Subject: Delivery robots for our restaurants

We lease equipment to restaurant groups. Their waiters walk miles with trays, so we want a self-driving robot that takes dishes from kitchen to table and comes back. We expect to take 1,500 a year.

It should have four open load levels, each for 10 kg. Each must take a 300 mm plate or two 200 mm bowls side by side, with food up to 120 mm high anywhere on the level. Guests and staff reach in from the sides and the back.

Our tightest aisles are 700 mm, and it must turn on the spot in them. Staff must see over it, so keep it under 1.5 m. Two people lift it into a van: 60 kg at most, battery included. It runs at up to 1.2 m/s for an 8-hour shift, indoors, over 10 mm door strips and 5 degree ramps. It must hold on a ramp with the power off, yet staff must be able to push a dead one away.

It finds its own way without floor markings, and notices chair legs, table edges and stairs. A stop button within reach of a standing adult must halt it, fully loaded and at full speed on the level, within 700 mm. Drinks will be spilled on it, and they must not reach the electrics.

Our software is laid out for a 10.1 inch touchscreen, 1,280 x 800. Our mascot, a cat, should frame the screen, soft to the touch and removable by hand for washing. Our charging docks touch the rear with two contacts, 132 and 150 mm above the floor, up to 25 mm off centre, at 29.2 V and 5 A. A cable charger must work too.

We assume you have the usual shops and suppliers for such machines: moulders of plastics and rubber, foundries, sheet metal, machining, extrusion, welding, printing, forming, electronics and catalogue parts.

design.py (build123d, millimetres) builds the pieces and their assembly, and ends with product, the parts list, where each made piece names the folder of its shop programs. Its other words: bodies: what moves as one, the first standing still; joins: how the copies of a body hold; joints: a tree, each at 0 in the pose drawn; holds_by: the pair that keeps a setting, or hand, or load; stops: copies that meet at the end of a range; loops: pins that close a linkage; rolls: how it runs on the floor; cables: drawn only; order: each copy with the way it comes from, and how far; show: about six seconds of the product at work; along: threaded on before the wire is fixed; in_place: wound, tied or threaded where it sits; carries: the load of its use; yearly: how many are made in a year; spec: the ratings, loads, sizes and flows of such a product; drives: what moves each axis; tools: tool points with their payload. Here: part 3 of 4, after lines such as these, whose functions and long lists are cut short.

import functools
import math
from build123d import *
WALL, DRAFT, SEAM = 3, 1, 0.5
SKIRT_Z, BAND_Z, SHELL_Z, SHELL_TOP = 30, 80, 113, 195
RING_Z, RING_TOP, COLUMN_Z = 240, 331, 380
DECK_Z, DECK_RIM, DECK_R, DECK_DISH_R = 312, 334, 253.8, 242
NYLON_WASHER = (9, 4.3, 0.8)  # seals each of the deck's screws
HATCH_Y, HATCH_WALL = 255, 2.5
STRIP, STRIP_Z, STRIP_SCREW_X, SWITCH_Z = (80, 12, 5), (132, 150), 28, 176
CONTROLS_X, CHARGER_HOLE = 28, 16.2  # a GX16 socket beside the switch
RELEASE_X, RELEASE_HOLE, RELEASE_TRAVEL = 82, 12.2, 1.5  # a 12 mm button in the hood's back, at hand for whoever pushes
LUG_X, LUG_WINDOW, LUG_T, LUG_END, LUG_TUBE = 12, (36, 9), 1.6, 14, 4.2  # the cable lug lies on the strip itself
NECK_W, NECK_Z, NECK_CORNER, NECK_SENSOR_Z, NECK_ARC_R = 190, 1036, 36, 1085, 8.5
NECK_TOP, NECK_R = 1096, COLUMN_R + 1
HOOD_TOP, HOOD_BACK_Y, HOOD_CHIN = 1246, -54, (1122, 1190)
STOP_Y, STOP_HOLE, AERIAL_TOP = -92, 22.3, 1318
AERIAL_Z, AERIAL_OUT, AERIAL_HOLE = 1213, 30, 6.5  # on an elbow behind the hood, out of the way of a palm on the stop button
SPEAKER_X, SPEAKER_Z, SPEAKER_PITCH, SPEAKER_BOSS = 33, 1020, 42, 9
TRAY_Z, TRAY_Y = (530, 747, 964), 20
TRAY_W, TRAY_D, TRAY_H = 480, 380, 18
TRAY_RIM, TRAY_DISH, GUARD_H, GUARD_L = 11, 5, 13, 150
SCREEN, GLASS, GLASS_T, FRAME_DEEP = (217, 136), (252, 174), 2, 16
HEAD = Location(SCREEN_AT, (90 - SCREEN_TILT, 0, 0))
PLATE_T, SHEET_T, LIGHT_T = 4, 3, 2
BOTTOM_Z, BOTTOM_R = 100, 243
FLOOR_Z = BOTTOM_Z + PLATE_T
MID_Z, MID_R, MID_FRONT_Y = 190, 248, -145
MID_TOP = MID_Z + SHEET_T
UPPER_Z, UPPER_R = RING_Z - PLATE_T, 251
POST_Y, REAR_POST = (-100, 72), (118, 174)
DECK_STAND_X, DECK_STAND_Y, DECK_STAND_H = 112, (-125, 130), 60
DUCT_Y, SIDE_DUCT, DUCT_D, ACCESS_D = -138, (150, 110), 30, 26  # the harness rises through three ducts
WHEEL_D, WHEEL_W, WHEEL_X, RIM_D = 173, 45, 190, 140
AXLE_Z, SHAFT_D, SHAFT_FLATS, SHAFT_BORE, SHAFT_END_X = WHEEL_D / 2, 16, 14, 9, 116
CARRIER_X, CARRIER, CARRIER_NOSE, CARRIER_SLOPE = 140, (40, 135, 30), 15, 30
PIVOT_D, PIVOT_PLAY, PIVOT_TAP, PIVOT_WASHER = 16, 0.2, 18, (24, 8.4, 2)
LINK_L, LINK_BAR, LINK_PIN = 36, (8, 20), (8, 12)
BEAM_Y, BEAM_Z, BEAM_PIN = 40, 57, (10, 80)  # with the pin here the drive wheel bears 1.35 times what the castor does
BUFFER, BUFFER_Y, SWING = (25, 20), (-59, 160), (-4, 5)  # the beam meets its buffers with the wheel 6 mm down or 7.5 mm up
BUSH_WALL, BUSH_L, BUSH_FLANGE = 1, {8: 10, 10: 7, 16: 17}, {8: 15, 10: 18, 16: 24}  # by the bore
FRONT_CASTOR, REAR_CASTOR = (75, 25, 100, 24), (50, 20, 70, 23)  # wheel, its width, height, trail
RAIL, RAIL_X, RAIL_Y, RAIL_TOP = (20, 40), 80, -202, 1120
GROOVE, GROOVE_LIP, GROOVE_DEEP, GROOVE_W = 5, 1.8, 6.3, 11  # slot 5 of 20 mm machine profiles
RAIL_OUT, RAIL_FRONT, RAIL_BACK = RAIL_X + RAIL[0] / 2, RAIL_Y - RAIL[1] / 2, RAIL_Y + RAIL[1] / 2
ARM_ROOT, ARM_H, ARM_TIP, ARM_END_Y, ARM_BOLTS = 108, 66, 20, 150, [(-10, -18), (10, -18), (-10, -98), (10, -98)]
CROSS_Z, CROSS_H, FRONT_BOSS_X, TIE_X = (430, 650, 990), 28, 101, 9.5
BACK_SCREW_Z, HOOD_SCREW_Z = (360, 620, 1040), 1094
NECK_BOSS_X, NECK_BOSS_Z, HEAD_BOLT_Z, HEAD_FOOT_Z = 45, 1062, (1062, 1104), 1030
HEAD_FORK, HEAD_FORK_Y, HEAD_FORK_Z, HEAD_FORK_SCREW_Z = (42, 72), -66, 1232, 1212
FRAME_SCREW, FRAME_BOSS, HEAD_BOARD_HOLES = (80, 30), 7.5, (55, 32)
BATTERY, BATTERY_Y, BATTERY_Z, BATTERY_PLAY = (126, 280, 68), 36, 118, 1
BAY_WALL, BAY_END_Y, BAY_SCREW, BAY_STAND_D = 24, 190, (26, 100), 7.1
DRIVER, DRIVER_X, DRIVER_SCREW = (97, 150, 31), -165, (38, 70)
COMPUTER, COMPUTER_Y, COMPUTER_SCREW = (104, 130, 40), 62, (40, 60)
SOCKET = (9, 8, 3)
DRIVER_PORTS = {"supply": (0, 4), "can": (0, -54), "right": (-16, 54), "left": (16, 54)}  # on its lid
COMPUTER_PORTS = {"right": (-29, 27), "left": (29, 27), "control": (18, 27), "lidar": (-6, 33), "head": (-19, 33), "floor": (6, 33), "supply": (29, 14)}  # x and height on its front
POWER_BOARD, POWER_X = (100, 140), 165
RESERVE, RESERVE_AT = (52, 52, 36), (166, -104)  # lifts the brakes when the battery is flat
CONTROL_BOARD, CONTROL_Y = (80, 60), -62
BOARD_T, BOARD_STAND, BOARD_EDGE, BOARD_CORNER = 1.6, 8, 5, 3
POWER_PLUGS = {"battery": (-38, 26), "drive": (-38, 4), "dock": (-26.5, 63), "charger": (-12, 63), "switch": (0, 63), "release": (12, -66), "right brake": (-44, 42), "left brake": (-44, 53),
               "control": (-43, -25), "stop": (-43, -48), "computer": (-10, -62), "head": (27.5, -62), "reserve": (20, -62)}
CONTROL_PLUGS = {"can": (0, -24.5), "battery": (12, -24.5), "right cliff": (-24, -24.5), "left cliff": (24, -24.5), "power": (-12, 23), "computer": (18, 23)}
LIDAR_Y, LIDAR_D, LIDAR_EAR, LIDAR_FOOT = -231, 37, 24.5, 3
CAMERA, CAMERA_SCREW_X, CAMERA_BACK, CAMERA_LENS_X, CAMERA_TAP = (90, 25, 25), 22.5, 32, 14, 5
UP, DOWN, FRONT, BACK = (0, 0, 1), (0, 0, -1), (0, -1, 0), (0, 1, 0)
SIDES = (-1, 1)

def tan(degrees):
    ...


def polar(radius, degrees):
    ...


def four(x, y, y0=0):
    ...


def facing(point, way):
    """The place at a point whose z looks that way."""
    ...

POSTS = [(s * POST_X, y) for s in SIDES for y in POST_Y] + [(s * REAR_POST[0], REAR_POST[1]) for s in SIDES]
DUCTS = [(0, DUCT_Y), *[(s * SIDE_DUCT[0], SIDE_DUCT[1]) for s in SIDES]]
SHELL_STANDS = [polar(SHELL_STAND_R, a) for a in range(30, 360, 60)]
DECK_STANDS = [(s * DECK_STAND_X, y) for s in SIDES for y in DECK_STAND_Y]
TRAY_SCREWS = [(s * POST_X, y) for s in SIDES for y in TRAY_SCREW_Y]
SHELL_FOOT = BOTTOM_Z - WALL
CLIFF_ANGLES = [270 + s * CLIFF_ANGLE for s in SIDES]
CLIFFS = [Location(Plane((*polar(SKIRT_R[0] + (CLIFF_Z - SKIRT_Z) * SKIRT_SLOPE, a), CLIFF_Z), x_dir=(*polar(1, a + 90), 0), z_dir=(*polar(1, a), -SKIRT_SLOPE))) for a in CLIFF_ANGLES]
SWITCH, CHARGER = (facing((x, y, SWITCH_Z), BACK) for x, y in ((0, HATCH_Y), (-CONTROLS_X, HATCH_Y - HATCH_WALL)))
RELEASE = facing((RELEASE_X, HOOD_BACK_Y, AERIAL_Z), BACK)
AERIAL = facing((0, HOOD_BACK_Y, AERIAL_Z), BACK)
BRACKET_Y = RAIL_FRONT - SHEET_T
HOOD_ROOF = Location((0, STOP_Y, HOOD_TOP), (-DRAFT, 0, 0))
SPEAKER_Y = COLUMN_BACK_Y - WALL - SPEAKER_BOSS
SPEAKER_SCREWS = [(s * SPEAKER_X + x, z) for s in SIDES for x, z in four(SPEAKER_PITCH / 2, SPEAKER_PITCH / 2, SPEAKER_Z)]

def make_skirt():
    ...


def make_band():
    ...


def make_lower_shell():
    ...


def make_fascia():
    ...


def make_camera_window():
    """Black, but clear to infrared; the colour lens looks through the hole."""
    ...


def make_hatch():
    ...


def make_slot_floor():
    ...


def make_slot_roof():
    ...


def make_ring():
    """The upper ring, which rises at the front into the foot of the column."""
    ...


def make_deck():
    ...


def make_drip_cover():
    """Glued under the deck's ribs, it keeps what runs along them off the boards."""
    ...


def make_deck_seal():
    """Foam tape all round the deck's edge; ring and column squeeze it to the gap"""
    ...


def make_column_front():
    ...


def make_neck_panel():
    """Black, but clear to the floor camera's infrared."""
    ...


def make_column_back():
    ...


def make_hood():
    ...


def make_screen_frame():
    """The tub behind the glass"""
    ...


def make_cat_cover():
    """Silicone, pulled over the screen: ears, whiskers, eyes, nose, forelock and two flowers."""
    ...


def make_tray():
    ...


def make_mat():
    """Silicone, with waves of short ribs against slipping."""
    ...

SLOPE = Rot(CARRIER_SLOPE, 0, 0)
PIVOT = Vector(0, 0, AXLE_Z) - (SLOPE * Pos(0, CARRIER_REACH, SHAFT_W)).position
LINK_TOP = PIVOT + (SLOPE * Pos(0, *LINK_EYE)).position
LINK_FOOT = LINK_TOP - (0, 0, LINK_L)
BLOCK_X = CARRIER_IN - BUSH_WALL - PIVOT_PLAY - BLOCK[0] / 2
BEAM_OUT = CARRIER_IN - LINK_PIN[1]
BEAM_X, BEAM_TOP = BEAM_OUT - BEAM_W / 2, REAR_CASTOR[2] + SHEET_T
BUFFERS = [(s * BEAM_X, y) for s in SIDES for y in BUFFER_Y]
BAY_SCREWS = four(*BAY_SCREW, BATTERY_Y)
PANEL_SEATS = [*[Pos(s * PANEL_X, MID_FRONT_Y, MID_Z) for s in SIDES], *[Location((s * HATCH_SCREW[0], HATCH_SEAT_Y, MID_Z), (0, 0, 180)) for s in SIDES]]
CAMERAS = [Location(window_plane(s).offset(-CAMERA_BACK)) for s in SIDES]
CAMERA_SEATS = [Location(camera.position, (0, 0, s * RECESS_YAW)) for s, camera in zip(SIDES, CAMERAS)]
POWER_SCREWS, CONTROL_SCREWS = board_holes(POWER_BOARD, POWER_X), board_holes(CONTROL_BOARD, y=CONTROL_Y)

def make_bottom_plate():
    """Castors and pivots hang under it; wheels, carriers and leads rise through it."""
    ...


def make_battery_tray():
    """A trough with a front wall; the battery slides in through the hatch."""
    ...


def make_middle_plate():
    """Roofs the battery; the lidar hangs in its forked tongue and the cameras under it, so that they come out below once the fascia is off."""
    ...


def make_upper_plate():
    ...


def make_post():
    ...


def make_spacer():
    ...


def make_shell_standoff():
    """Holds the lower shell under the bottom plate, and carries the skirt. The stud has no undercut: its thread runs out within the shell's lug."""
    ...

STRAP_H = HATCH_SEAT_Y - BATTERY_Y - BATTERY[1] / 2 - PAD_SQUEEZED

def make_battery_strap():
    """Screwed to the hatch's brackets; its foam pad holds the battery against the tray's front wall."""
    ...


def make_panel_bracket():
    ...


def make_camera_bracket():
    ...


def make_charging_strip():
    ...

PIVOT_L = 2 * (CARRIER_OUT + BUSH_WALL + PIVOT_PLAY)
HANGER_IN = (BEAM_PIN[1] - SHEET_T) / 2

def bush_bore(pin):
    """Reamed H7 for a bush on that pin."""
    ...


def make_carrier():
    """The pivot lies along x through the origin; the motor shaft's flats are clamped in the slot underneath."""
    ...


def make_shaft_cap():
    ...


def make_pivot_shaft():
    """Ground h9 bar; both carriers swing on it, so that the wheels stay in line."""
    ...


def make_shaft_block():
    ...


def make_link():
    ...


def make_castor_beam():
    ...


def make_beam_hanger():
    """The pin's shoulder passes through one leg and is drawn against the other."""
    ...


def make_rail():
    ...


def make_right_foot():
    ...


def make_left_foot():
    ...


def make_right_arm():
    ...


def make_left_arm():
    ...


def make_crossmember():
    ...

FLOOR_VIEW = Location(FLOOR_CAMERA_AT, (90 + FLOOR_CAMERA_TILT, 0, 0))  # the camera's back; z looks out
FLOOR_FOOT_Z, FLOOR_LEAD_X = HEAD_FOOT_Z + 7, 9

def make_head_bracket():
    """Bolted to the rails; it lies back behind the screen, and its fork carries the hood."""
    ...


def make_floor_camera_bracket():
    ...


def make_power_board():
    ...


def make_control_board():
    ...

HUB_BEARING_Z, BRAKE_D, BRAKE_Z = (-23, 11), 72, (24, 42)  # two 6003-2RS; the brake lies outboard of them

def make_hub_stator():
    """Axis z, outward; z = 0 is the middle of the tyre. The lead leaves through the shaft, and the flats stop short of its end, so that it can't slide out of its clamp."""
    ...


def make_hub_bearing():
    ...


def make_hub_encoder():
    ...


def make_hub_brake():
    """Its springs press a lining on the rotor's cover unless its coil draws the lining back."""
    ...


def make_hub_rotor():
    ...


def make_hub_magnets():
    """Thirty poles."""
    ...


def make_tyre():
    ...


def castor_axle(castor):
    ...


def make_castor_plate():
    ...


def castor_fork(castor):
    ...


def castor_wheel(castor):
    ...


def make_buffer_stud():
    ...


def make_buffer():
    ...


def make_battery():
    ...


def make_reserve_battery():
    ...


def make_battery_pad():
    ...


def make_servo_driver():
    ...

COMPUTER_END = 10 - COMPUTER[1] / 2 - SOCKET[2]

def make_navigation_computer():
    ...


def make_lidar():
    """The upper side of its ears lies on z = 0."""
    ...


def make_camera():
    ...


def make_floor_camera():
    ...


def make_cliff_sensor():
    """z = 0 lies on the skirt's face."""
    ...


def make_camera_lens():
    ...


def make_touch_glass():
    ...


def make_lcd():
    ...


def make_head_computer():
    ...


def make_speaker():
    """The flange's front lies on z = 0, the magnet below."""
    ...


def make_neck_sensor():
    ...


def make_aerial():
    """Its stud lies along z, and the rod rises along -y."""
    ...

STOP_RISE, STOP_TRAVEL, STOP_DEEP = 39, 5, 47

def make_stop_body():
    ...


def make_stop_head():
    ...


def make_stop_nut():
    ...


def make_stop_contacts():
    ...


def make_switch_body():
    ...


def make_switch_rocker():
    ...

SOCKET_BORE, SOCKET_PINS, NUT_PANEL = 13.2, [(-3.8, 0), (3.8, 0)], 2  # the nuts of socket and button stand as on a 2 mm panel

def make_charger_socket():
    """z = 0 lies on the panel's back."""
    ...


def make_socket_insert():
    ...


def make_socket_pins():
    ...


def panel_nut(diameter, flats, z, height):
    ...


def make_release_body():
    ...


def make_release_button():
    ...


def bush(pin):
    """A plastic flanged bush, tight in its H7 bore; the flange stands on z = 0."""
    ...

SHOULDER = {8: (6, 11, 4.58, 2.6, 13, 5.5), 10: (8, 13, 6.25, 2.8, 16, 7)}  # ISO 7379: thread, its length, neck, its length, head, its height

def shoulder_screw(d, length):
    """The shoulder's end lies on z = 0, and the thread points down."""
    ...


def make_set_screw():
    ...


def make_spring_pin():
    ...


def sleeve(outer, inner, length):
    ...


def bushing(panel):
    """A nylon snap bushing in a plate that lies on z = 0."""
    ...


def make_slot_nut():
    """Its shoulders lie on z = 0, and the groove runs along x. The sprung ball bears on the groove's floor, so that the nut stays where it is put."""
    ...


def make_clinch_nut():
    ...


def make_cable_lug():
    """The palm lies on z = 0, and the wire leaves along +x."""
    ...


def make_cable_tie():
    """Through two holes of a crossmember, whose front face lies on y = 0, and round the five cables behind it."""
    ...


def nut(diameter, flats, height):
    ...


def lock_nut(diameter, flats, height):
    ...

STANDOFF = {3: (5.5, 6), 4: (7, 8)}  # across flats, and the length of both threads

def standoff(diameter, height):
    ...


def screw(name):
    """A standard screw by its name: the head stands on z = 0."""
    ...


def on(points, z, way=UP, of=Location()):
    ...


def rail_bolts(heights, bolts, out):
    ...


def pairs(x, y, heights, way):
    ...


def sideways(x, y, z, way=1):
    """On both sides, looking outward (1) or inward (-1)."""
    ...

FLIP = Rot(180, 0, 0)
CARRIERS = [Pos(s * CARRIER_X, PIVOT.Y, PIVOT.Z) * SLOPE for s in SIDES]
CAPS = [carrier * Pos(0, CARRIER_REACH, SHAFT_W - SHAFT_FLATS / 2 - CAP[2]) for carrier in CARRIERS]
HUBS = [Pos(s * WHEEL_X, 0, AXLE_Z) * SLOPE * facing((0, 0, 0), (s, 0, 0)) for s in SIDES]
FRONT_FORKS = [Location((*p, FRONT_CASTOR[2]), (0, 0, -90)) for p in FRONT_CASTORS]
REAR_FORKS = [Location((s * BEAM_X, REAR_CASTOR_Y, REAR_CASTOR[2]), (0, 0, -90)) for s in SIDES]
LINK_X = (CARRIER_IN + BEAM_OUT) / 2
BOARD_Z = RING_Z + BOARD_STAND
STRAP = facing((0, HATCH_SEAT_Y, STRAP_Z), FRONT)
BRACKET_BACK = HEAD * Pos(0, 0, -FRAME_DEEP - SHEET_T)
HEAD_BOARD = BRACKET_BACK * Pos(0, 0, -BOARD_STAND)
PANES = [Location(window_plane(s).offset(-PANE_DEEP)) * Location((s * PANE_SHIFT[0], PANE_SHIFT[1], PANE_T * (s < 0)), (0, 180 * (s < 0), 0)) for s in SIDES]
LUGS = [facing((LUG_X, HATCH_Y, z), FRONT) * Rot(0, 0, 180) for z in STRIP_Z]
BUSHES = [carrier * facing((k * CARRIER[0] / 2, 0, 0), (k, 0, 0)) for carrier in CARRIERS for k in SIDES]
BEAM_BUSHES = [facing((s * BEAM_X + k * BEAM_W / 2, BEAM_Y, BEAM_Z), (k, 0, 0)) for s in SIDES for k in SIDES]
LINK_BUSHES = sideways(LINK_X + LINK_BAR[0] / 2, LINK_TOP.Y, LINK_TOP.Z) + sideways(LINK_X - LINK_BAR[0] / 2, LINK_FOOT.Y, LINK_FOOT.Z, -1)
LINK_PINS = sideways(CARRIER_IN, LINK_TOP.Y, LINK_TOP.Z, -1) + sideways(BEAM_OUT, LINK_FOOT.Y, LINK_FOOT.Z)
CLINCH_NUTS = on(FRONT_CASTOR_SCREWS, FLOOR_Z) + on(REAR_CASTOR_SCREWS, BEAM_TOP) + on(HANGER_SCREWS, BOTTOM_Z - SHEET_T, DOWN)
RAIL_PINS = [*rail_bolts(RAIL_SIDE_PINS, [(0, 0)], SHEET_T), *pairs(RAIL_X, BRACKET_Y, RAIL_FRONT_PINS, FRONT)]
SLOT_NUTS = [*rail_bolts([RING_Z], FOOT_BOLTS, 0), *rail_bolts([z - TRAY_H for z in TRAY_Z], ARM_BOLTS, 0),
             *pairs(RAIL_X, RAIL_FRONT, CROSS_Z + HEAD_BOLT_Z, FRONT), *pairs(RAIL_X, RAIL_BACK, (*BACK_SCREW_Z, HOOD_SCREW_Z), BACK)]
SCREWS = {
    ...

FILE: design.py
    "Deck screw": ("ISO7380 M4x8", on(DECK_STANDS, RING_Z + DECK_STAND_H + WALL + NYLON_WASHER[2])),
    "Front bolt": ("ISO7380 M5x8", pairs(RAIL_X, BRACKET_Y, CROSS_Z + HEAD_BOLT_Z, FRONT)),
    "Cover screw": ("TAPPING 3.5x13", pairs(FRONT_BOSS_X, RAIL_FRONT, CROSS_Z, BACK) + pairs(NECK_BOSS_X, RAIL_FRONT, [NECK_BOSS_Z], BACK)),
    "Arm bolt": ("ISO7380 M5x8", rail_bolts([z - TRAY_H for z in TRAY_Z], ARM_BOLTS, SHEET_T)),
    "Speaker screw": ("TAPPING 2.9x9.5", [facing((x, SPEAKER_Y - 0.8, z), FRONT) for x, z in SPEAKER_SCREWS]),
    "Back screw": ("ISO7380 M5x8", pairs(RAIL_X, RAIL_BACK + WALL, (*BACK_SCREW_Z, HOOD_SCREW_Z), BACK)),
    "Hood screw": ("ISO7380 M3x6", pairs(sum(HEAD_FORK) / 2, HEAD_FORK_Y + WALL, [HEAD_FORK_SCREW_Z], BACK)),
    "Frame screw": ("TAPPING 2.9x9.5", [BRACKET_BACK * p for p in on(four(*FRAME_SCREW), 0, DOWN)]),
    "Tray screw": ("ISO7380 M3x6", [p for z in TRAY_Z for p in on([(x, TRAY_Y + y) for x, y in TRAY_SCREWS], z - TRAY_H + WALL)]),
}


def placed(piece, places):
    return [place * piece for place in places]


def screws(name):
    return placed(screw(SCREWS[name][0]), SCREWS[name][1])


if __name__ == "__main__":
    assembly = Compound(children=[
        make_bottom_plate(),  # Bottom plate-1
        make_middle_plate(),  # Middle plate-1
        make_upper_plate(),  # Upper plate-1
        *placed(make_post(), on(POSTS, FLOOR_Z)),  # Post
        *placed(make_spacer(), on(POSTS, MID_TOP)),  # Spacer
        *placed(make_clinch_nut(), CLINCH_NUTS),  # Clinch nut
        *placed(make_castor_plate(), FRONT_FORKS),  # Front castor plate
        *placed(castor_fork(FRONT_CASTOR), FRONT_FORKS),  # Front castor fork
        *placed(castor_wheel(FRONT_CASTOR), FRONT_FORKS),  # Front castor wheel
        *placed(make_castor_plate(), REAR_FORKS),  # Castor plate
        *placed(castor_fork(REAR_CASTOR), REAR_FORKS),  # Castor fork
        *placed(castor_wheel(REAR_CASTOR), REAR_FORKS),  # Castor wheel
        facing((-PIVOT_L / 2, PIVOT.Y, PIVOT.Z), (1, 0, 0)) * make_pivot_shaft(),  # Pivot shaft-1
        *placed(make_shaft_block(), [Pos(s * BLOCK_X, PIVOT.Y, BOTTOM_Z) for s in SIDES]),  # Shaft block
        *placed(make_set_screw(), pairs(BLOCK_X, PIVOT.Y, [PIVOT.Z - PIVOT_D / 2 - 6], DOWN)),  # Set screw
        *placed(sleeve(*PIVOT_WASHER), sideways(PIVOT_L / 2, PIVOT.Y, PIVOT.Z)),  # Pivot washer
        *placed(make_carrier(), CARRIERS),  # Carrier
        *placed(make_shaft_cap(), CAPS),  # Shaft cap
        *placed(bush(PIVOT_D), BUSHES),  # Bush
        *placed(make_link(), sideways(LINK_X, LINK_TOP.Y, LINK_TOP.Z - LINK_L / 2)),  # Link
        *placed(bush(LINK_PIN[0]), LINK_BUSHES),  # Link bush
        *placed(shoulder_screw(*LINK_PIN), LINK_PINS),  # Link pin
        *placed(lock_nut(6, 10, 7), sideways(BEAM_OUT - SHEET_T, LINK_FOOT.Y, LINK_FOOT.Z, -1)),  # Link nut
        *placed(make_castor_beam(), [Pos(s * BEAM_X, 0, 0) for s in SIDES]),  # Castor beam
        *placed(bush(BEAM_PIN[0]), BEAM_BUSHES),  # Beam bush
        *placed(make_beam_hanger(), [Location((s * BEAM_X, BEAM_Y, 0), (0, 0, 90 - s * 90)) for s in SIDES]),  # Beam hanger
        *placed(shoulder_screw(*BEAM_PIN), sideways(BEAM_X - HANGER_IN, BEAM_Y, BEAM_Z)),  # Beam pin
        *placed(lock_nut(8, 13, 9.2), sideways(BEAM_X - HANGER_IN - SHEET_T, BEAM_Y, BEAM_Z, -1)),  # Beam nut
        *placed(make_buffer_stud(), on(BUFFERS, BOTTOM_Z)),  # Buffer stud
        *placed(make_buffer(), on(BUFFERS, BOTTOM_Z)),  # Buffer
        *placed(make_hub_stator(), HUBS),  # Hub stator
        *placed(make_hub_bearing(), [hub * Pos(0, 0, z) for hub in HUBS for z in HUB_BEARING_Z]),  # Hub bearing
        *placed(make_hub_encoder(), HUBS),  # Hub encoder
        *placed(make_hub_brake(), HUBS),  # Hub brake
        *placed(make_hub_rotor(), HUBS),  # Hub rotor
        *placed(make_hub_magnets(), HUBS),  # Hub magnets
        *placed(make_tyre(), HUBS),  # Tyre
        make_battery_tray(),  # Battery tray-1
        *placed(sleeve(BAY_STAND_D, 4, BATTERY_Z - FLOOR_Z), on(BAY_SCREWS, BATTERY_Z, DOWN)),  # Battery standoff
        Pos(0, BATTERY_Y, BATTERY_Z) * make_battery(),  # Battery-1
        STRAP * make_battery_strap(),  # Battery strap-1
        STRAP * Pos(0, 0, STRAP_H) * make_battery_pad(),  # Battery pad-1
        Pos(DRIVER_X, 0, RING_Z) * make_servo_driver(),  # Servo driver-1
        Pos(0, COMPUTER_Y, RING_Z) * make_navigation_computer(),  # Navigation computer-1
        Pos(*RESERVE_AT, RING_Z) * make_reserve_battery(),  # Reserve battery-1
        Pos(POWER_X, 0, BOARD_Z) * make_power_board(),  # Power board-1
        Pos(0, CONTROL_Y, BOARD_Z) * make_control_board(),  # Control board-1
        *placed(standoff(3, BOARD_STAND), on(POWER_SCREWS + CONTROL_SCREWS, RING_Z) + on(four(*HEAD_BOARD_HOLES), 0, DOWN, BRACKET_BACK)),  # Board standoff
        *placed(make_shell_standoff(), on(SHELL_STANDS, SHELL_FOOT, DOWN)),  # Shell standoff
        *placed(standoff(4, DECK_STAND_H), on(DECK_STANDS, RING_Z)),  # Deck standoff
        *placed(bushing(SHEET_T), on(DUCTS, MID_Z)),  # Lower bushing
        *placed(bushing(PLATE_T), on(DUCTS, UPPER_Z)),  # Upper bushing
        *placed(make_panel_bracket(), PANEL_SEATS),  # Panel bracket
        *placed(make_camera_bracket(), CAMERA_SEATS),  # Camera bracket
        *placed(make_camera(), CAMERAS),  # Depth camera
        *placed(make_camera_lens(), [camera * Pos(-s * CAMERA_LENS_X, 0, CAMERA[2]) for s, camera in zip(SIDES, CAMERAS)]),  # Camera lens
        *placed(make_camera_window(), PANES),  # Camera window

        Pos(0, LIDAR_Y, MID_Z) * make_lidar(),  # Lidar-1
        make_skirt(),  # Skirt-1
        *placed(make_cliff_sensor(), CLIFFS),  # Cliff sensor
        make_band(),  # Band-1
        make_lower_shell(),  # Lower shell-1
        make_fascia(),  # Fascia-1
        make_hatch(),  # Hatch-1
        *placed(make_charging_strip(), [facing((0, HATCH_Y, z), BACK) for z in STRIP_Z]),  # Charging strip
        *placed(make_cable_lug(), LUGS),  # Cable lug
        SWITCH * make_switch_body(),  # Main switch-1
        SWITCH * make_switch_rocker(),  # Rocker-1
        CHARGER * make_charger_socket(),  # Charger socket-1
        CHARGER * make_socket_insert(),  # Socket insert-1
        CHARGER * make_socket_pins(),  # Socket pins-1
        CHARGER * Pos(0, 0, HATCH_WALL - NUT_PANEL) * panel_nut(16, 18, NUT_PANEL, 2),  # Socket nut-1
        RELEASE * make_release_body(),  # Release switch-1
        RELEASE * make_release_button(),  # Release button-1
        RELEASE * Pos(0, 0, NUT_PANEL - WALL) * panel_nut(12, 14, -NUT_PANEL, -3),  # Release nut-1
        make_slot_floor(),  # Slot floor-1
        make_slot_roof(),  # Slot roof-1
        make_ring(),  # Ring-1
        make_deck(),  # Deck-1
        make_drip_cover(),  # Drip cover-1
        make_deck_seal(),  # Deck seal-1
        *placed(sleeve(*NYLON_WASHER), on(DECK_STANDS, RING_Z + DECK_STAND_H + WALL)),  # Deck washer
        *placed(make_rail(), [Pos(s * RAIL_X, RAIL_Y, RING_Z) for s in SIDES]),  # Rail
        *placed(make_slot_nut(), [place * Location((0, 0, -GROOVE_LIP), (0, 0, 90)) for place in SLOT_NUTS]),  # Slot nut
        *placed(make_spring_pin(), RAIL_PINS),  # Rail pin
        Pos(0, 0, RING_Z) * make_right_foot(),  # Right foot-1
        Pos(0, 0, RING_Z) * make_left_foot(),  # Left foot-1
        *placed(make_right_arm(), [Pos(0, 0, z - TRAY_H) for z in TRAY_Z]),  # Right tray bracket
        *placed(make_left_arm(), [Pos(0, 0, z - TRAY_H) for z in TRAY_Z]),  # Left tray bracket
        *placed(make_crossmember(), [facing((0, RAIL_FRONT, z), FRONT) for z in CROSS_Z]),  # Crossmember
        *placed(make_cable_tie(), [Pos(0, BRACKET_Y, z) for z in CROSS_Z]),  # Cable tie
        make_column_front(),  # Column front-1
        make_column_back(),  # Column back-1
        make_neck_panel(),  # Neck panel-1
        facing((0, -NECK_R, NECK_SENSOR_Z), FRONT) * make_neck_sensor(),  # Presence sensor-1
        make_floor_camera_bracket(),  # Floor camera bracket-1
        FLOOR_VIEW * make_floor_camera(),  # Floor camera-1
        *placed(make_speaker(), pairs(SPEAKER_X, SPEAKER_Y, [SPEAKER_Z], BACK)),  # Speaker
        *placed(make_tray(), [Pos(0, TRAY_Y, z) for z in TRAY_Z]),  # Tray
        *placed(make_mat(), [Pos(0, TRAY_Y, z - TRAY_DISH) for z in TRAY_Z]),  # Mat
        make_head_bracket(),  # Head bracket-1
        HEAD_BOARD * make_head_computer(),  # Head computer-1
        make_hood(),  # Hood-1
        HEAD * make_screen_frame(),  # Screen frame-1
        HEAD * make_touch_glass(),  # Touch glass-1
        HEAD * make_lcd(),  # Display-1
        HEAD * make_cat_cover(),  # Cat cover-1
        HOOD_ROOF * make_stop_body(),  # Stop body-1
        HOOD_ROOF * make_stop_head(),  # Stop button-1
        HOOD_ROOF * Pos(0, 0, -WALL) * make_stop_nut(),  # Stop nut-1
        HOOD_ROOF * make_stop_contacts(),  # Stop contacts-1
        AERIAL * make_aerial(),  # Aerial-1
        AERIAL * Pos(0, 0, -WALL) * FLIP * nut(6, 10, 3.2),  # Aerial nut-1
        *screws("Castor screw"),  # Castor screw
        *screws("Bracket screw"),  # Bracket screw
        *screws("Post screw"),  # Post screw
        *screws("Block screw"),  # Block screw
        *screws("Pivot screw"),  # Pivot screw
        *screws("Hanger screw"),  # Hanger screw
        *screws("Cap screw"),  # Cap screw
        *screws("Strap screw"),  # Strap screw
        *screws("Battery tray screw"),  # Battery tray screw
        *screws("Driver screw"),  # Driver screw
        *screws("Board screw"),  # Board screw
        *screws("Skirt screw"),  # Skirt screw
        *screws("Middle plate screw"),  # Middle plate screw
        *screws("Fascia screw"),  # Fascia screw
        *screws("Camera screw"),  # Camera screw
        *screws("Lidar screw"),  # Lidar screw
        *screws("Strip screw"),  # Strip screw
        *screws("Lug screw"),  # Lug screw
        *screws("Hatch screw"),  # Hatch screw
        *screws("Slot floor screw"),  # Slot floor screw
        *screws("Roof screw"),  # Roof screw
        *screws("Tie bolt"),  # Tie bolt
        *screws("Foot bolt"),  # Foot bolt
        *screws("Computer screw"),  # Computer screw
        *screws("Ring screw"),  # Ring screw
        *screws("Deck screw"),  # Deck screw
        *screws("Front bolt"),  # Front bolt
        *screws("Cover screw"),  # Cover screw
        *screws("Arm bolt"),  # Arm bolt
        *screws("Speaker screw"),  # Speaker screw
        *screws("Back screw"),  # Back screw
        *screws("Hood screw"),  # Hood screw
        *screws("Frame screw"),  # Frame screw
        *screws("Tray screw"),  # Tray screw
    ])


# ================================================================ the product
def each(name, first=None, last=None):
    """Copies by number: all of a screw, the first so many, or first to last."""
    low, high = (1, len(SCREWS[name][1])) if first is None else (1, first) if last is None else (first, last)
    return [f"{name}-{k}" for k in range(low, high + 1)]


def put(names, way=None, travel=30):
    return {"put": [names] if isinstance(names, str) else names, **({"from": tuple(way), "travel": travel} if way else {})}


def drive_in(name, *numbers):
    """Screws go in along their own axes; those that point the same way share a step."""
    steps = {}
    for copy in each(name, *numbers):
        axis = Plane(SCREWS[name][1][int(copy.rpartition("-")[2]) - 1]).z_dir
        steps.setdefault(tuple(round(v, 5) for v in axis), []).append(copy)
    return [put(copies, axis, float(SCREWS[name][0].rpartition("x")[2]) + 20) for axis, copies in steps.items()]


def made(folder, material, finish, **more):
    return {"folder": folder, "material": material, "finish": finish, **more}


def bought(name, material, finish, grams, **more):
    return {"bought": name, "material": material, "finish": finish, "grams": grams, **more}


def thread(male, d, start, end, pitch=None):
    return {"male": male, "d": d, "pitch": pitch or {3: 0.5, 4: 0.7, 5: 0.8, 6: 1, 8: 1.25}[d], "from": start, "to": end}


def bought_standoff(d, height, grams):
    flats, stud = STANDOFF[d]
    return bought(f"brass standoff M{d} x {height}, male-female, hexagon {flats}", "brass", "brass", grams,
                  threads=[thread(True, d, (0, 0, 0), (0, 0, -stud)), thread(False, d, (0, 0, height), (0, 0, height - stud))])


def bought_bush(pin, grams):
    return bought(f"flanged plain bush {pin} x {bush_bore(pin)} x {BUSH_L[pin]}, flange {BUSH_FLANGE[pin]}, plastic", "filled pa6 with solid lubricant", "dark grey plastic", grams)


def bought_pin(d, length, grams):
    m, end, _, relief, *_ = SHOULDER[d]
    return bought(f"shoulder screw {d} x {length}, M{m}, ISO 7379, 12.9", "alloy steel 12.9", "blackened steel", grams, threads=[thread(True, m, (0, 0, -relief), (0, 0, -end))])


def cable(d, colour, *corners, first="frame"):
    """Straight runs between the corners, bent to 3.4 diameters."""
    points = [Vector(c) for c in corners]
    ways = [(b - a).normalized() for a, b in zip(points, points[1:])]
    through = [(points[0], ways[0])]
    for corner, a, b in zip(points[1:], ways, ways[1:]):
        lead = 3.4 * d * tan(a.get_angle(b) / 2)
        through += [(corner - a * lead, a), (corner + b * lead, b)]
    through.append((points[-1], ways[-1]))
    return {"d": d, "finish": f"{colour} rubber", "through": [["frame" if k else first, [round(v, 1) for v in p], [round(v, 3) for v in way]] for k, (p, way) in enumerate(through)]}


def power_plug(name, z=BOARD_Z + BOARD_T, dx=0):
    return POWER_X + POWER_PLUGS[name][0] + dx, POWER_PLUGS[name][1], z


def control_plug(name, z=BOARD_Z + BOARD_T):
    return CONTROL_PLUGS[name][0], CONTROL_Y + CONTROL_PLUGS[name][1], z


def driver_port(name, z=RING_Z + DRIVER[2] + SOCKET[2]):
    return DRIVER_X + DRIVER_PORTS[name][0], DRIVER_PORTS[name][1], z


def computer_port(name, y=COMPUTER_Y + COMPUTER_END):
    x, z = COMPUTER_PORTS[name]
    return x, y, RING_Z + z


def up_the_column(x, z, top=1106):
    return [(x, HARNESS_Y, z), (x, HARNESS_Y, top)]


def head_point(x, v, n=-BOARD_T - 5):
    return tuple((HEAD_BOARD * Pos(x, v, n)).position)


def riser(side, dx, dy, low, high):
    """Up through a side duct, so far off its middle."""
    return [(side * (SIDE_DUCT[0] + dx), SIDE_DUCT[1] + dy, z) for z in (low, high)]


def from_hatch(start, y, z, duct, top, plug, dx=0):
    """Forward from the hatch, aside round the left rear post, and up to the power board; so the hatch can hang beside the battery's way out."""
    x, _, height = start
    return [start, (x, y, height), (x + 24, y, z), (REAR_POST[0] + 12 + duct[0], y, z), *riser(1, *duct, z, top), power_plug(plug, top, dx), power_plug(plug, dx=dx)]


def from_battery(side, top):
    x, y, z = side * 40, BATTERY_Y + BATTERY[1] / 2, BATTERY_Z + 11
    return [(x, y, z), (x, y + 25, z), (side * (REAR_POST[0] + 14), y + 25, z), *riser(side, 3, -8, z, top)]


def from_hub(side, y, z, duct, top):
    return [(side * SHAFT_END_X, y, AXLE_Z), (side * 95, y, AXLE_Z), (side * 95, y, z), *riser(side, *duct, z, top)]


HUB_MOTOR = "hub servo motor 6.5 inch, 173 mm tyre, 24 V 100 W, 6 N m, 4096 count encoder, IP65, with spring-applied brake 6 N m, 24 V 8 W"
CASTOR = "swivel castor, top plate 60 x 60, 50 x 20 rubber, 40 kg"
BIG_CASTOR = "swivel castor, top plate 60 x 60, 75 x 25 rubber, 50 kg"
STUD_BUFFER = "rubber foot with stud 25 x 20, M6 x 18, 26 kg"
GX16 = "GX aviation connector, 16 mm panel socket, 2 pins, 125 V, 7 A"
PUSH_BUTTON = "panel push button 12 mm, momentary, flush, 2 A"
DEPTH_CAMERA = "depth camera module 90 x 25 x 25, USB, 5 V 2 W"
TOUCHSCREEN = "touchscreen 10.1 inch 1280 x 800, LVDS, 12 V 4 W"
STOP = "emergency stop for a 22.3 hole, red 30 mm mushroom, latching, 2 NC 10 A"
ROCKER = "round rocker switch, hole 20, on-off, 10 A 250 V"
STEEL, BLACK, RED = "mild steel S235", "#1b1c1e plastic", "#dc0a1e plastic"
HANDS = ("right", "left")  # the robot's own: -x, +x
OUT = tuple(Plane(HEAD).z_dir)
IN = tuple(-Plane(HEAD).z_dir)
STOP_AXIS = tuple(Plane(HOOD_ROOF).z_dir)
HARNESS_Z, HARNESS_Y = RING_Z + 55, RAIL_FRONT + 2.6
CASTORS = [("frame", "Front castor", k, fork, FRONT_CASTOR) for k, fork in enumerate(FRONT_FORKS, 1)] + [(f"{hand} beam", "Castor", k, fork, REAR_CASTOR) for k, (hand, fork) in enumerate(zip(HANDS, REAR_FORKS), 1)]
CAMERA_THREADS = [thread(False, 3, (s * CAMERA_SCREW_X, 0, 0), (s * CAMERA_SCREW_X, 0, CAMERA_TAP)) for s in SIDES]
OFF_CARRIER = tuple(-Plane(SLOPE).z_dir)
LUG_WIRE_Y, LUG_BEND_X = HATCH_Y - LUG_TUBE / 2, -LUG_WINDOW[0] / 2
SOCKETS = HEAD_BOARD_HOLES[1] + 5


def castor(name, k):
    return [f"{name} {part}-{k}" for part in ("plate", "fork", "wheel")]


def fixed_half(k):
    return [f"Hub stator-{k}", f"Hub encoder-{k}", f"Hub brake-{k}", *each("Hub bearing", 2 * k - 1, 2 * k)]


def turning_half(k):
    return [f"Hub rotor-{k}", f"Hub magnets-{k}", f"Tyre-{k}"]


def carrier_module(k, side):
    """One end of the pivot shaft."""
    out = (side, 0, 0)
    return [put(f"Shaft block-{k}", out, 70), put(f"Set screw-{k}", DOWN, 15),
            {"group": f"carrier {k}", "steps": [put(f"Carrier-{k}"), put(f"Bush-{2 * k - 1}", (-1, 0, 0), 20), put(f"Bush-{2 * k}", (1, 0, 0), 20)]},
            put(f"@carrier {k}", out, 50), put(f"Pivot washer-{k}", out, 10), *drive_in("Pivot screw", k, k)]


def beam_module(k, side):
    out, inward = (side, 0, 0), (-side, 0, 0)
    return [{"group": f"beam {k}", "steps": [
        put(f"Castor beam-{k}"), put(each("Clinch nut", 4 * k + 5, 4 * k + 8), UP, 10), put(f"Beam bush-{2 * k - 1}", (-1, 0, 0), 10), put(f"Beam bush-{2 * k}", (1, 0, 0), 10),
        put(castor("Castor", k), DOWN, 40), *drive_in("Castor screw", 4 * k + 5, 4 * k + 8),
        {"group": f"link {k}", "steps": [put(f"Link-{k}"), put(f"Link bush-{k}", out, 12), put(f"Link bush-{k + 2}", inward, 12)]},
        put(f"@link {k}", out, 20), put(f"Link pin-{k + 2}", out, 30), put(f"Link nut-{k}", inward, 12),
        {"group": f"hanger {k}", "steps": [put(f"Beam hanger-{k}"), put(each("Clinch nut", 2 * k + 15, 2 * k + 16), DOWN, 10)]},
        put(f"@hanger {k}", UP, 40), put(f"Beam pin-{k}", out, 100), put(f"Beam nut-{k}", inward, 15)]},
        put(f"@beam {k}", DOWN, 90), *drive_in("Hanger screw", 2 * k - 1, 2 * k), put(f"Link pin-{k}", inward, 30)]


def camera_module(k):
    return [{"group": f"camera {k}", "steps": [put(f"Camera bracket-{k}"), put([f"Depth camera-{k}", f"Camera lens-{k}"], Plane(CAMERAS[k - 1]).z_dir),
                                               *drive_in("Camera screw", 2 * k - 1, 2 * k)]}, put(f"@camera {k}", DOWN)]


product = {
    "name": "Restaurant delivery robot",
    "yearly": 1500,
    "pieces": {
        "Bottom plate": made("bottom_plate", STEEL, "black paint"),
        "Middle plate": made("middle_plate", STEEL, "black paint"),
        "Upper plate": made("upper_plate", STEEL, "zinc steel"),
        "Post": made("post", "free-cutting steel 11SMnPb30", "zinc steel"),
        "Spacer": made("spacer", "free-cutting steel 11SMnPb30", "zinc steel"),
        "Shell standoff": made("shell_standoff", "free-cutting steel 11SMnPb30", "zinc steel"),
        "Pivot shaft": made("pivot_shaft", "stainless steel 303", "stainless steel"),
        "Shaft block": made("shaft_block", "aluminium 6061-T6", "aluminium"),
        "Link": made("link", "aluminium 6061-T6", "aluminium"),
        "Castor beam": made("castor_beam", STEEL, "zinc steel"),
        "Beam hanger": made("beam_hanger", STEEL, "zinc steel"),
        "Carrier": made("carrier", "aluminium 6061-T6", "aluminium"),
        "Shaft cap": made("shaft_cap", STEEL, "zinc steel"),
        "Battery tray": made("battery_tray", STEEL, "zinc steel"),
        "Battery strap": made("battery_strap", STEEL, "zinc steel"),
        "Panel bracket": made("panel_bracket", STEEL, "zinc steel"),
        "Camera bracket": made("camera_bracket", STEEL, "zinc steel"),
        "Floor camera bracket": made("floor_camera_bracket", STEEL, "zinc steel"),
        "Camera window": made("camera_window", "acrylic", "#060608 plastic"),
        "Charging strip": made("charging_strip", "brass C260", "nickel"),
        "Power board": made("power_board", "FR4", "green plastic"),
        "Control board": made("control_board", "FR4", "green plastic"),
        "Skirt": made("skirt", "ABS", BLACK),
        "Band": made("band", "ABS", "white plastic"),
        "Lower shell": made("lower_shell", "ABS", BLACK),
        "Fascia": made("fascia", "PC-ABS", "#26272b plastic"),
        "Hatch": made("hatch", "PC-ABS V0", BLACK),
        "Slot floor": made("slot_floor", "ABS", BLACK),
        "Slot roof": made("slot_roof", "ABS", BLACK),
        "Ring": made("ring", "ABS", RED),
        "Deck": made("deck", "ABS", BLACK),
        "Drip cover": made("drip_cover", "PC", BLACK),
        "Rail": made("rail", "aluminium 6063-T6", "aluminium"),
        "Right foot": made("right_foot", STEEL, "zinc steel"),
        "Left foot": made("left_foot", STEEL, "zinc steel"),
        "Right tray bracket": made("right_arm", STEEL, "black paint"),
        "Left tray bracket": made("left_arm", STEEL, "black paint"),
        "Crossmember": made("crossmember", STEEL, "zinc steel"),
        "Column front": made("column_front", "ABS", RED),
        "Column back": made("column_back", "ABS", BLACK),
        "Neck panel": made("neck_panel", "PC", BLACK),
        "Tray": made("tray", "PC-ABS", BLACK),
        "Mat": made("mat", "silicone", "#2c2c2c rubber"),
        "Head bracket": made("head_bracket", STEEL, "zinc steel"),
        "Hood": made("hood", "ABS", BLACK),
        "Screen frame": made("screen_frame", "PC-ABS", BLACK),
        "Cat cover": made("cat_cover", "silicone", "#f6cfd8 plastic"),
        # The hub motor's windings and cover screws, the inside of its brake, and the balls of its bearings and of the castors, aren't drawn
        "Hub stator": bought(HUB_MOTOR, "steel", "steel", 1700),
        "Hub bearing": bought(HUB_MOTOR, "bearing steel", "steel", 40),
        "Hub encoder": bought(HUB_MOTOR, "FR4", "green plastic", 15),
        "Hub brake": bought(HUB_MOTOR, "steel", "steel", 450),
        "Hub rotor": bought(HUB_MOTOR, "aluminium", "aluminium", 1300),
        "Hub magnets": bought(HUB_MOTOR, "neodymium", "nickel", 210),
        "Tyre": bought(HUB_MOTOR, "rubber", "black rubber", 450),
        "Castor plate": bought(CASTOR, "zinc steel", "zinc steel", 86),
        "Castor fork": bought(CASTOR, "zinc steel", "zinc steel", 93),
        "Castor wheel": bought(CASTOR, "rubber", "grey rubber", 33),
        "Front castor plate": bought(BIG_CASTOR, "zinc steel", "zinc steel", 86),
        "Front castor fork": bought(BIG_CASTOR, "zinc steel", "zinc steel", 135),
        "Front castor wheel": bought(BIG_CASTOR, "rubber", "grey rubber", 90),
        "Bush": bought_bush(PIVOT_D, 1.6),
        "Link bush": bought_bush(LINK_PIN[0], 0.55),
        "Beam bush": bought_bush(BEAM_PIN[0], 0.56),
        "Link pin": bought_pin(*LINK_PIN, 11.9),
        "Beam pin": bought_pin(*BEAM_PIN, 63.6),
        "Pivot washer": bought("large or penny washer ISO7093 M8, 24 x 2, zinc steel", "mild steel", "zinc steel", 6.2),
        "Buffer stud": bought(STUD_BUFFER, "zinc steel", "zinc steel", 9.9, threads=[thread(True, 6, (0, 0, 0), (0, 0, 18))]),
        "Buffer": bought(STUD_BUFFER, "rubber", "black rubber", 9),
        "Battery": bought("LiFePO4 battery pack 25.6 V 20 Ah with protection board (BMS), thermistor, XT60 lead and CAN lead", "lithium cells", "blue plastic", 4500),
        "Battery pad": bought("self-adhesive EPDM foam tape 15 x 5, 100 long", "foam", "black rubber", 1),
        "Reserve battery": bought("lithium battery pack 27 V 1.4 Ah, 9 x CR123A, not rechargeable, with lead", "lithium cells", "blue plastic", 160),
        "Deck seal": bought("self-adhesive closed-cell EPDM foam tape 5 x 5, 1.8 m long", "foam", "black rubber", 6),
        "Cable lug": bought("bare ring terminal 2.5 mm2, M4", "copper, tinned", "tin", 1.2),
        "Cable tie": bought("cable tie 3.6 x 140, nylon, 180 N", "pa66", "natural white nylon", 0.7, flexible=True),
        "Servo driver": bought("dual hub servo driver 24 V, 2 x 15 A, 30 A peak, CAN", "aluminium", "black paint", 420),
        "Navigation computer": bought("fanless computer 12 V 15 W, USB and Ethernet", "aluminium", "aluminium", 480),
        "Head computer": bought("Android board 12 V 6 W with LVDS, Wi-Fi and 2 x 5 W amplifier", "FR4", "green plastic", 110),
        "Lidar": bought("lidar 360 degrees, 25 m, 5 V 1.5 W", "PC", "#3a3a40 plastic", 46),
        "Depth camera": bought(DEPTH_CAMERA, "aluminium", "black plastic", 72, threads=CAMERA_THREADS),
        "Floor camera": bought("infrared depth camera module 60 x 17 x 12, USB, 5 V 1.5 W", "aluminium", "black plastic", 22, threads=CAMERA_THREADS),
        "Cliff sensor": bought("time-of-flight distance sensor 12 mm, switching output, 5 V 0.1 W", "PC", "#4a4c52 plastic", 2),
        "Camera lens": bought(DEPTH_CAMERA, "glass", "chrome", 1),
        "Presence sensor": bought("infrared presence sensor 8 mm, 5 V 0.1 W", "PC", "#4a4c52 plastic", 2),
        "Touch glass": bought(TOUCHSCREEN, "glass", "black plastic", 75),
        "Display": bought(TOUCHSCREEN, "LCD module", "#c9f0d2 plastic", 290),
        "Speaker": bought("loudspeaker 2 inch, square flange, 4 ohm 5 W", "zinc steel", "black paint", 106),
        "Aerial": bought("Wi-Fi and 4G rod aerial, right-angle, with M6 stud", "ABS", "light grey plastic", 16, threads=[thread(True, 6, (0, 0, 0), (0, 0, -10))]),
        "Stop body": bought(STOP, "pa6", "black plastic", 14, threads=[thread(True, 22, (0, 0, -13), (0, 0, -0.5), 1.5)]),
        "Stop button": bought(STOP, "pa6", "red plastic", 9),
        "Stop nut": bought(STOP, "pa6", "grey plastic", 4, threads=[thread(False, 22, (0, 0, -6), (0, 0, 0), 1.5)]),
        "Stop contacts": bought(STOP, "pa6", "grey plastic", 28),
        "Main switch": bought(ROCKER, "pa6", "black plastic", 4),
        "Rocker": bought(ROCKER, "pc", "black plastic", 2),
        "Charger socket": bought(GX16, "zinc alloy, nickel plated", "nickel", 9.6, threads=[thread(True, 16, (0, 0, 0), (0, 0, 11.5), 1)]),
        "Socket insert": bought(GX16, "phenolic", "black plastic", 1.2),
        "Socket pins": bought(GX16, "brass, silver plated", "brass", 0.91),
        "Socket nut": bought(GX16, "brass, nickel plated", "nickel", 1.4, threads=[thread(False, 16, (0, 0, NUT_PANEL), (0, 0, NUT_PANEL + 2), 1)]),
        "Release switch": bought(PUSH_BUTTON, "stainless steel 304", "stainless steel", 5, threads=[thread(True, 12, (0, 0, 0), (0, 0, -12), 0.75)]),
        "Release button": bought(PUSH_BUTTON, "stainless steel 304", "stainless steel", 0.8),
        "Release nut": bought(PUSH_BUTTON, "nickel brass", "nickel", 1.1, threads=[thread(False, 12, (0, 0, -NUT_PANEL), (0, 0, -NUT_PANEL - 3), 0.75)]),
        "Rail pin": bought("slotted spring pin ISO 8752 3 x 24, heavy duty, 6.32 kN", "spring steel", "oiled spring steel", 0.8, flexible=True),
        "Slot nut": bought("T-slot nut for profile, slot 5, M5, drop-in with ball, steel", "mild steel", "zinc steel", 2.2, threads=[thread(False, 5, (0, 0, 0.8), (0, 0, -3.7))]),
        "Board standoff": bought_standoff(3, BOARD_STAND, 1.8),
        "Deck standoff": bought_standoff(4, DECK_STAND_H, 21),
        "Lower bushing": bought("nylon snap bushing for a 30 mm hole in 3 mm plate", "PA6", "black plastic", 1.5),
        "Upper bushing": bought("nylon snap bushing for a 30 mm hole in 4 mm plate", "PA6", "black plastic", 1.6),
        "Clinch nut": {"bought": "CLINCH M6"},
        "Battery standoff": {"bought": "STANDOFF M4x14"},
        "Set screw": {"bought": "ISO4026 M6x6"},
        "Link nut": {"bought": "ISO7040 M6"},
        "Beam nut": {"bought": "ISO7040 M8"},
        "Deck washer": {"bought": "NYLON M4"},
        "Aerial nut": {"bought": "ISO4035 M6"},
        **{name: {"bought": standard} for name, (standard, _) in SCREWS.items()},
    },
    "bodies": {
        "frame": ["Bottom plate-1"],
        **{f"{hand} carrier": [f"Carrier-{k}", f"Shaft cap-{k}", f"Link pin-{k}", *each("Bush", 2 * k - 1, 2 * k), *each("Cap screw", 4 * k - 3, 4 * k), *fixed_half(k)] for k, hand in enumerate(HANDS, 1)},
        **{f"{hand} wheel": turning_half(k) for k, hand in enumerate(HANDS, 1)},
        **{f"{hand} link": [f"Link-{k}", f"Link bush-{k}", f"Link bush-{k + 2}"] for k, hand in enumerate(HANDS, 1)},
        **{f"{hand} beam": [f"Castor beam-{k}", f"Castor plate-{k}", f"Link pin-{k + 2}", f"Link nut-{k}", *each("Beam bush", 2 * k - 1, 2 * k),
                            *each("Clinch nut", 4 * k + 5, 4 * k + 8), *each("Castor screw", 4 * k + 5, 4 * k + 8)] for k, hand in enumerate(HANDS, 1)},
        **{f"castor {part} {n}": [f"{name} {part}-{k}"] for part in ("fork", "wheel") for n, (_, name, k, *_) in enumerate(CASTORS, 1)},
        "stop button": ["Stop button-1"],
        "rocker": ["Rocker-1"],
        "release button": ["Release button-1"],
    },
    "joins": [
        *[[f"{name}-{k + 1}", f"{host}-{k // 2 + 1}", "press"] for name, host in (("Bush", "Carrier"), ("Beam bush", "Castor beam")) for k in range(4)],
        *[[f"Link bush-{k + 1}", f"Link-{k % 2 + 1}", "press"] for k in range(4)],
        *[[f"{name} bushing-{k}", f"{plate} plate-1", "snap"] for name, plate in (("Lower", "Middle"), ("Upper", "Upper")) for k in (1, 2, 3)],
        *[[pane, "Fascia-1", "glue"] for pane in each("Camera window", 2)],
        *[[f"Mat-{k}", f"Tray-{k}", "rests"] for k in (1, 2, 3)],
        ["Presence sensor-1", "Neck panel-1", "glue"],
        *[[sensor, "Skirt-1", "glue"] for sensor in each("Cliff sensor", 2)],
        *[[copy, host, "press"] for copy, host in zip(each("Clinch nut", len(CLINCH_NUTS)), ["Bottom plate-1"] * 8 + sorted(each("Castor beam", 2) * 4) + sorted(each("Beam hanger", 2) * 2))],
        *[[copy, "Battery tray-1", "press"] for copy in each("Battery standoff", 4)],
        *[[f"Rail pin-{k}", f"Rail-{1 + (pin.position.X > 0)}", "press"] for k, pin in enumerate(RAIL_PINS, 1)],
        ["Deck seal-1", "Deck-1", "glue"],
        ["Drip cover-1", "Deck-1", "glue"],
        ["Reserve battery-1", "Upper plate-1", "glue"],  # by double-sided tape, which isn't drawn
        *[[f"Cable tie-{k}", f"Crossmember-{k}", "tie"] for k in (1, 2, 3)],
        ["Battery pad-1", "Battery strap-1", "glue"],
        ["Touch glass-1", "Screen frame-1", "glue"],  # by a frame of thin adhesive tape, which isn't drawn
        ["Cat cover-1", "Screen frame-1", "press"],  # it is stretched over the frame by hand
        ["Main switch-1", "Hatch-1", "snap"],
        ["Socket insert-1", "Charger socket-1", "press"],  # as sold
    ],
    "joints": [
        *[{"name": f"{hand} suspension", "type": "hinge", "on": "frame", "moves": f"{hand} carrier", "at": (s * CARRIER_X, PIVOT.Y, PIVOT.Z), "axis": (1, 0, 0), "range": SWING} for s, hand in zip(SIDES, HANDS)],
        *[{"name": f"{hand} link", "type": "hinge", "on": f"{hand} carrier", "moves": f"{hand} link", "at": (s * LINK_X, LINK_TOP.Y, LINK_TOP.Z), "axis": (1, 0, 0)} for s, hand in zip(SIDES, HANDS)],
        *[{"name": f"{hand} beam", "type": "hinge", "on": "frame", "moves": f"{hand} beam", "at": (s * BEAM_X, BEAM_Y, BEAM_Z), "axis": (1, 0, 0)} for s, hand in zip(SIDES, HANDS)],
        *[{"name": f"{hand} wheel", "type": "hinge", "on": f"{hand} carrier", "moves": f"{hand} wheel", "at": (s * WHEEL_X, 0, AXLE_Z), "axis": (1, 0, 0)} for s, hand in zip(SIDES, HANDS)],
        *[{"name": f"castor swivel {n}", "type": "hinge", "on": body, "moves": f"castor fork {n}", "at": tuple(fork.position), "axis": UP} for n, (body, _, _, fork, _) in enumerate(CASTORS, 1)],
        *[{"name": f"castor roll {n}", "type": "hinge", "on": f"castor fork {n}", "moves": f"castor wheel {n}", "at": tuple((fork * castor_axle(size)).position), "axis": (1, 0, 0)}
          for n, (*_, fork, size) in enumerate(CASTORS, 1)],
        # The button latches when it is pressed, and is turned to let it out again; only its stroke is a joint here
        {"name": "stop", "type": "slide", "on": "frame", "moves": "stop button", "at": (0, STOP_Y, HOOD_TOP), "axis": [-v for v in STOP_AXIS], "range": (0, STOP_TRAVEL),
         "holds_by": ["Stop button-1", "Stop body-1"]},
        {"name": "main switch", "type": "hinge", "on": "frame", "moves": "rocker", "at": tuple(SWITCH.position), "axis": (-1, 0, 0), "range": (0, 20), "holds_by": ["Rocker-1", "Main switch-1"]},
        {"name": "brake release", "type": "slide", "on": "frame", "moves": "release button", "at": tuple(RELEASE.position), "axis": FRONT, "range": (0, RELEASE_TRAVEL)},
    ],
    "loops": [{"between": [f"{hand} link", f"{hand} beam"], "at": (s * LINK_X, LINK_FOOT.Y, LINK_FOOT.Z), "axis": (1, 0, 0)} for s, hand in zip(SIDES, HANDS)],
    "stops": [{"joint": f"{hand} suspension", "at": at, "between": [f"Castor beam-{k}", f"Buffer-{2 * k - end}"]} for k, hand in enumerate(HANDS, 1) for end, at in enumerate(SWING)],
    "drives": [{"joint": f"{hand} wheel", "by": [f"Hub stator-{k}", f"Hub rotor-{k}"], "rated": 6, "peak": 18, "speed": 960, "brake": True} for k, hand in enumerate(HANDS, 1)],
    "rolls": {"along": FRONT, "wheels": [*[[f"{hand} wheel", f"Tyre-{k}"] for k, hand in enumerate(HANDS, 1)], *[[f"castor roll {n}", f"{name} wheel-{k}"] for n, (_, name, k, *_) in enumerate(CASTORS, 1)]]},
    # Empty or laden, the drive wheels bear 40% of the weight. With 10 kg on every level all wheels stay down to 15 degrees forward, and to about 10 to the side or the rear.
    "tools": [*[{"on": f"Tray-{k}", "at": (0, TRAY_Y, z), "payload_kg": 10} for k, z in enumerate(TRAY_Z, 1)], {"on": "Deck-1", "at": (0, TRAY_Y, DECK_Z), "payload_kg": 10}],
    "carries": [{"on": [level], "newtons": 100} for level in (*each("Tray", 3), "Deck-1")],
    # Rails. Battery 25.6 V; its BMS tells the control board charge, current and temperature by CAN. All fuses are on the power board, under the deck.
    #   Drive rail 25.6 V, 12 A rated, 30 A for seconds, 30 A fuse: relays K1 and K2 in series, XT60, servo driver; from it one lead a motor (three phases, encoder, thermistor).
    #     K1 first fills the driver's capacitors through 22 ohm, then K2 closes. The control board reads the rail, and so finds a welded contact before each start.
    #   Logic rail 25.6 V, 5 A fuse, through the main switch: 12 V 3 A for navigation (22 W), 12 V 3 A for the head (20 W at full volume), 5 V 1 A for control board and cliff sensors.
    #   Lidar and the three depth cameras: 5 V and data by USB from the navigation computer. Presence sensor, display, speakers, aerial: on the head computer.
    #   Brakes 25.6 V, 2 x 0.35 A, a lead each: lifted by the control board through the stop button, or by hand with the button on the hood, to push the robot.
    #     The battery feeds a changeover relay through that button; when it is flat, the relay stays on the reserve pack.
    #     A 30 V suppressor across their coils lets the current die quickly, so that they close at once.
    #   Stop button: one NC contact feeds the coils of K1, K2 and both brakes, so it cuts the drives and brakes the wheels; the other is read by the control board.
    #     The main switch, a blown logic fuse or the BMS do the same. A diode leads braking current back into the battery while the relays are open.
    #   Charging 29.2 V, 5 A, 7.5 A fuse, from the strips or the socket, each through a diode: they are never live from within, and a flat or switched-off robot charges too.
    # A lead of several cores is one cable. Its plugs (the battery's two lie behind the hatch) and the spare length that lets hatch, skirt and hood come away aren't drawn
    "cables": [
        cable(7, "red", *from_battery(1, HARNESS_Z + 1), power_plug("battery", HARNESS_Z + 1), power_plug("battery")),
        cable(3, "grey", *from_battery(-1, HARNESS_Z - 8), control_plug("battery", HARNESS_Z - 8), control_plug("battery")),
        cable(6, "red", power_plug("drive"), power_plug("drive", HARNESS_Z), driver_port("supply", HARNESS_Z), driver_port("supply")),
        *[cable(6, "black", *from_hub(s, -1.3, 147, (-9, 0), HARNESS_Z), driver_port(hand, HARNESS_Z), driver_port(hand), first=f"{hand} carrier") for s, hand in zip(SIDES, HANDS)],
        *[cable(2.5, "brown", *from_hub(s, 3, 138, (-7, -7), HARNESS_Z - 11), power_plug(f"{hand} brake", HARNESS_Z - 11), power_plug(f"{hand} brake"), first=f"{hand} carrier")
          for s, hand in zip(SIDES, HANDS)],
        *[cable(3, colour, (LUG_X - LUG_END, LUG_WIRE_Y, z), *from_hatch((LUG_BEND_X, LUG_WIRE_Y, z), 214, 143 + s * 4, (-2, 2 + 2 * s), 276 + s * 2, "dock", s * 2.5))
          for s, z, colour in zip(SIDES, STRIP_Z, ("black", "red"))],
        cable(4, "red", *from_hatch((-CONTROLS_X, HATCH_Y - HATCH_WALL - 12, SWITCH_Z), 206, 153, (10, -2), 285, "charger")),
        *[cable(2, "red", *from_hatch((0, HATCH_Y - 22, SWITCH_Z + s * 3.5), 200 - s * 2, 160 + s * 2, (2 + s * 2, 8), 291 + s * 1.5, "switch", s * 2)) for s in SIDES],
        cable(2, "brown", power_plug("release"), power_plug("release", HARNESS_Z), (72, -66, HARNESS_Z), (20, -132, HARNESS_Z), *up_the_column(8.5, HARNESS_Z, 1090), (45, -190, 1105), (64, -165, 1150),
              (RELEASE_X, -110, AERIAL_Z), (RELEASE_X, HOOD_BACK_Y - 18, AERIAL_Z)),
        cable(2.5, "red", *[(power_plug("reserve")[0], RESERVE_AT[1] + 14, RING_Z + RESERVE[2] + rise) for rise in (0, 10)], power_plug("reserve", RING_Z + RESERVE[2] + 10), power_plug("reserve")),
        cable(4, "red", power_plug("computer"), power_plug("computer", HARNESS_Z - 7), (POWER_X - 26, -36, HARNESS_Z - 7), (70, -20, HARNESS_Z - 7),
              (70, *computer_port("supply", -20)[1:]), computer_port("supply", -20), computer_port("supply")),
        cable(5, "grey", power_plug("control"), power_plug("control", HARNESS_Z), control_plug("power", HARNESS_Z), control_plug("power")),
        cable(4, "red", power_plug("head"), power_plug("head", HARNESS_Z), (70, -62, HARNESS_Z), (16, -130, HARNESS_Z), *up_the_column(2.2, HARNESS_Z), head_point(2.2, -SOCKETS)),
        cable(4, "yellow", power_plug("stop"), power_plug("stop", HARNESS_Z), (66, -52, HARNESS_Z), (8, -126, HARNESS_Z), *up_the_column(-2, HARNESS_Z, 1095), (14, -160, 1152), (14, STOP_Y - 5.8, 1179),
              tuple((HOOD_ROOF * Pos(14, -5, -STOP_DEEP)).position)),
        cable(5, "blue", computer_port("head"), computer_port("head", DUCT_Y), *up_the_column(-6.7, computer_port("head")[2]), head_point(-6.7, -SOCKETS)),
        cable(2.5, "black", computer_port("floor"), *up_the_column(6, computer_port("floor")[2], 1079), tuple((FLOOR_VIEW * Pos(FLOOR_LEAD_X, 0, -14)).position), tuple((FLOOR_VIEW * Pos(FLOOR_LEAD_X, 0)).position)),
        cable(4, "grey", driver_port("can"), driver_port("can", HARNESS_Z), control_plug("can", HARNESS_Z), control_plug("can")),

        *[cable(2.5, "grey", tuple((sensor * Pos(0, 8, -6)).position), (*polar(BOTTOM_R - 1.5, angle), BAND_Z - 6), (*polar(BOTTOM_R - 1.5, angle), FLOOR_Z + 6), (s * 4, DUCT_Y + 8, FLOOR_Z + 6),
                (s * 4, DUCT_Y + 8, BOARD_Z + 13), control_plug(f"{hand} cliff", BOARD_Z + 13), control_plug(f"{hand} cliff")) for s, hand, sensor, angle in zip(SIDES, HANDS, CLIFFS, CLIFF_ANGLES)],
        cable(3, "black", control_plug("computer"), control_plug("computer", computer_port("control")[2]), computer_port("control")),
        *[cable(4, "black", tuple((camera * Pos(s * 36, 0, 0)).position), tuple((camera * Pos(s * 36, 0, -18)).position), (s * 6.5, DUCT_Y, 122), (s * 6.5, DUCT_Y, computer_port(hand)[2]),
                computer_port(hand, DUCT_Y + 45), computer_port(hand)) for s, hand, camera in zip(SIDES, HANDS, CAMERAS)],
        cable(3, "black", (0, LIDAR_Y + LIDAR_D / 2, MID_TOP + 5), (0, DUCT_Y - 7, MID_TOP + 5), (0, DUCT_Y - 7, computer_port("lidar")[2]), computer_port("lidar", DUCT_Y + 12), computer_port("lidar")),
        *[cable(2.5, "black", head_point(s * SPEAKER_X, -SOCKETS), head_point(s * SPEAKER_X, -SOCKETS - 14), (s * SPEAKER_X, SPEAKER_Y - 25, 1105), (s * SPEAKER_X, SPEAKER_Y - 25, SPEAKER_Z + 20)) for s in SIDES],
        cable(2, "black", head_point(-18, -SOCKETS), head_point(-18, -SOCKETS - 14), (-18, -212, NECK_SENSOR_Z), (0, -236, NECK_SENSOR_Z), (0, 14 - NECK_R, NECK_SENSOR_Z)),
        cable(2, "grey", head_point(-30, SOCKETS), head_point(-30, SOCKETS + 8), (-30, -125, AERIAL_Z), (-30, HOOD_BACK_Y - 18, AERIAL_Z), (0, HOOD_BACK_Y - 18, AERIAL_Z), (0, HOOD_BACK_Y - 10, AERIAL_Z)),
        cable(1, "orange", head_point(0, 10, 0), tuple((HEAD * Pos(0, 10, -GLASS_T - 5)).position)),
    ],
    "order": [
        put("Bottom plate-1"), put(each("Clinch nut", 8), UP, 10), put(each("Post", 6), UP), *drive_in("Post screw"),
        *[put([f"Buffer stud-{k}", f"Buffer-{k}"], DOWN) for k in range(1, 5)],
        *[put(castor("Front castor", k), DOWN, 40) for k in (1, 2)], *drive_in("Castor screw", 8),
        {"group": "pivot", "steps": [put("Pivot shaft-1"), *carrier_module(1, -1), *carrier_module(2, 1)]}, put("@pivot", DOWN, 60), *drive_in("Block screw"),
        *beam_module(1, -1), *beam_module(2, 1),
        {"group": "battery tray", "steps": [put("Battery tray-1"), put(each("Battery standoff", 4), UP, 20)]}, put("@battery tray", UP, 100), *drive_in("Battery tray screw"),
        {"group": "sensor deck", "steps": [
            put("Middle plate-1"), put(each("Lower bushing", 3), UP, 10), put(each("Panel bracket", 3, 4), DOWN), *drive_in("Middle plate screw", 5, 8),
            put("Lidar-1", DOWN, 50), *drive_in("Lidar screw"), *camera_module(1), *camera_module(2), *drive_in("Bracket screw", 4), put("Slot floor-1", UP, 50), *drive_in("Slot floor screw")]},
        put("@sensor deck", UP, 120), put(each("Spacer", 6), UP, 50),
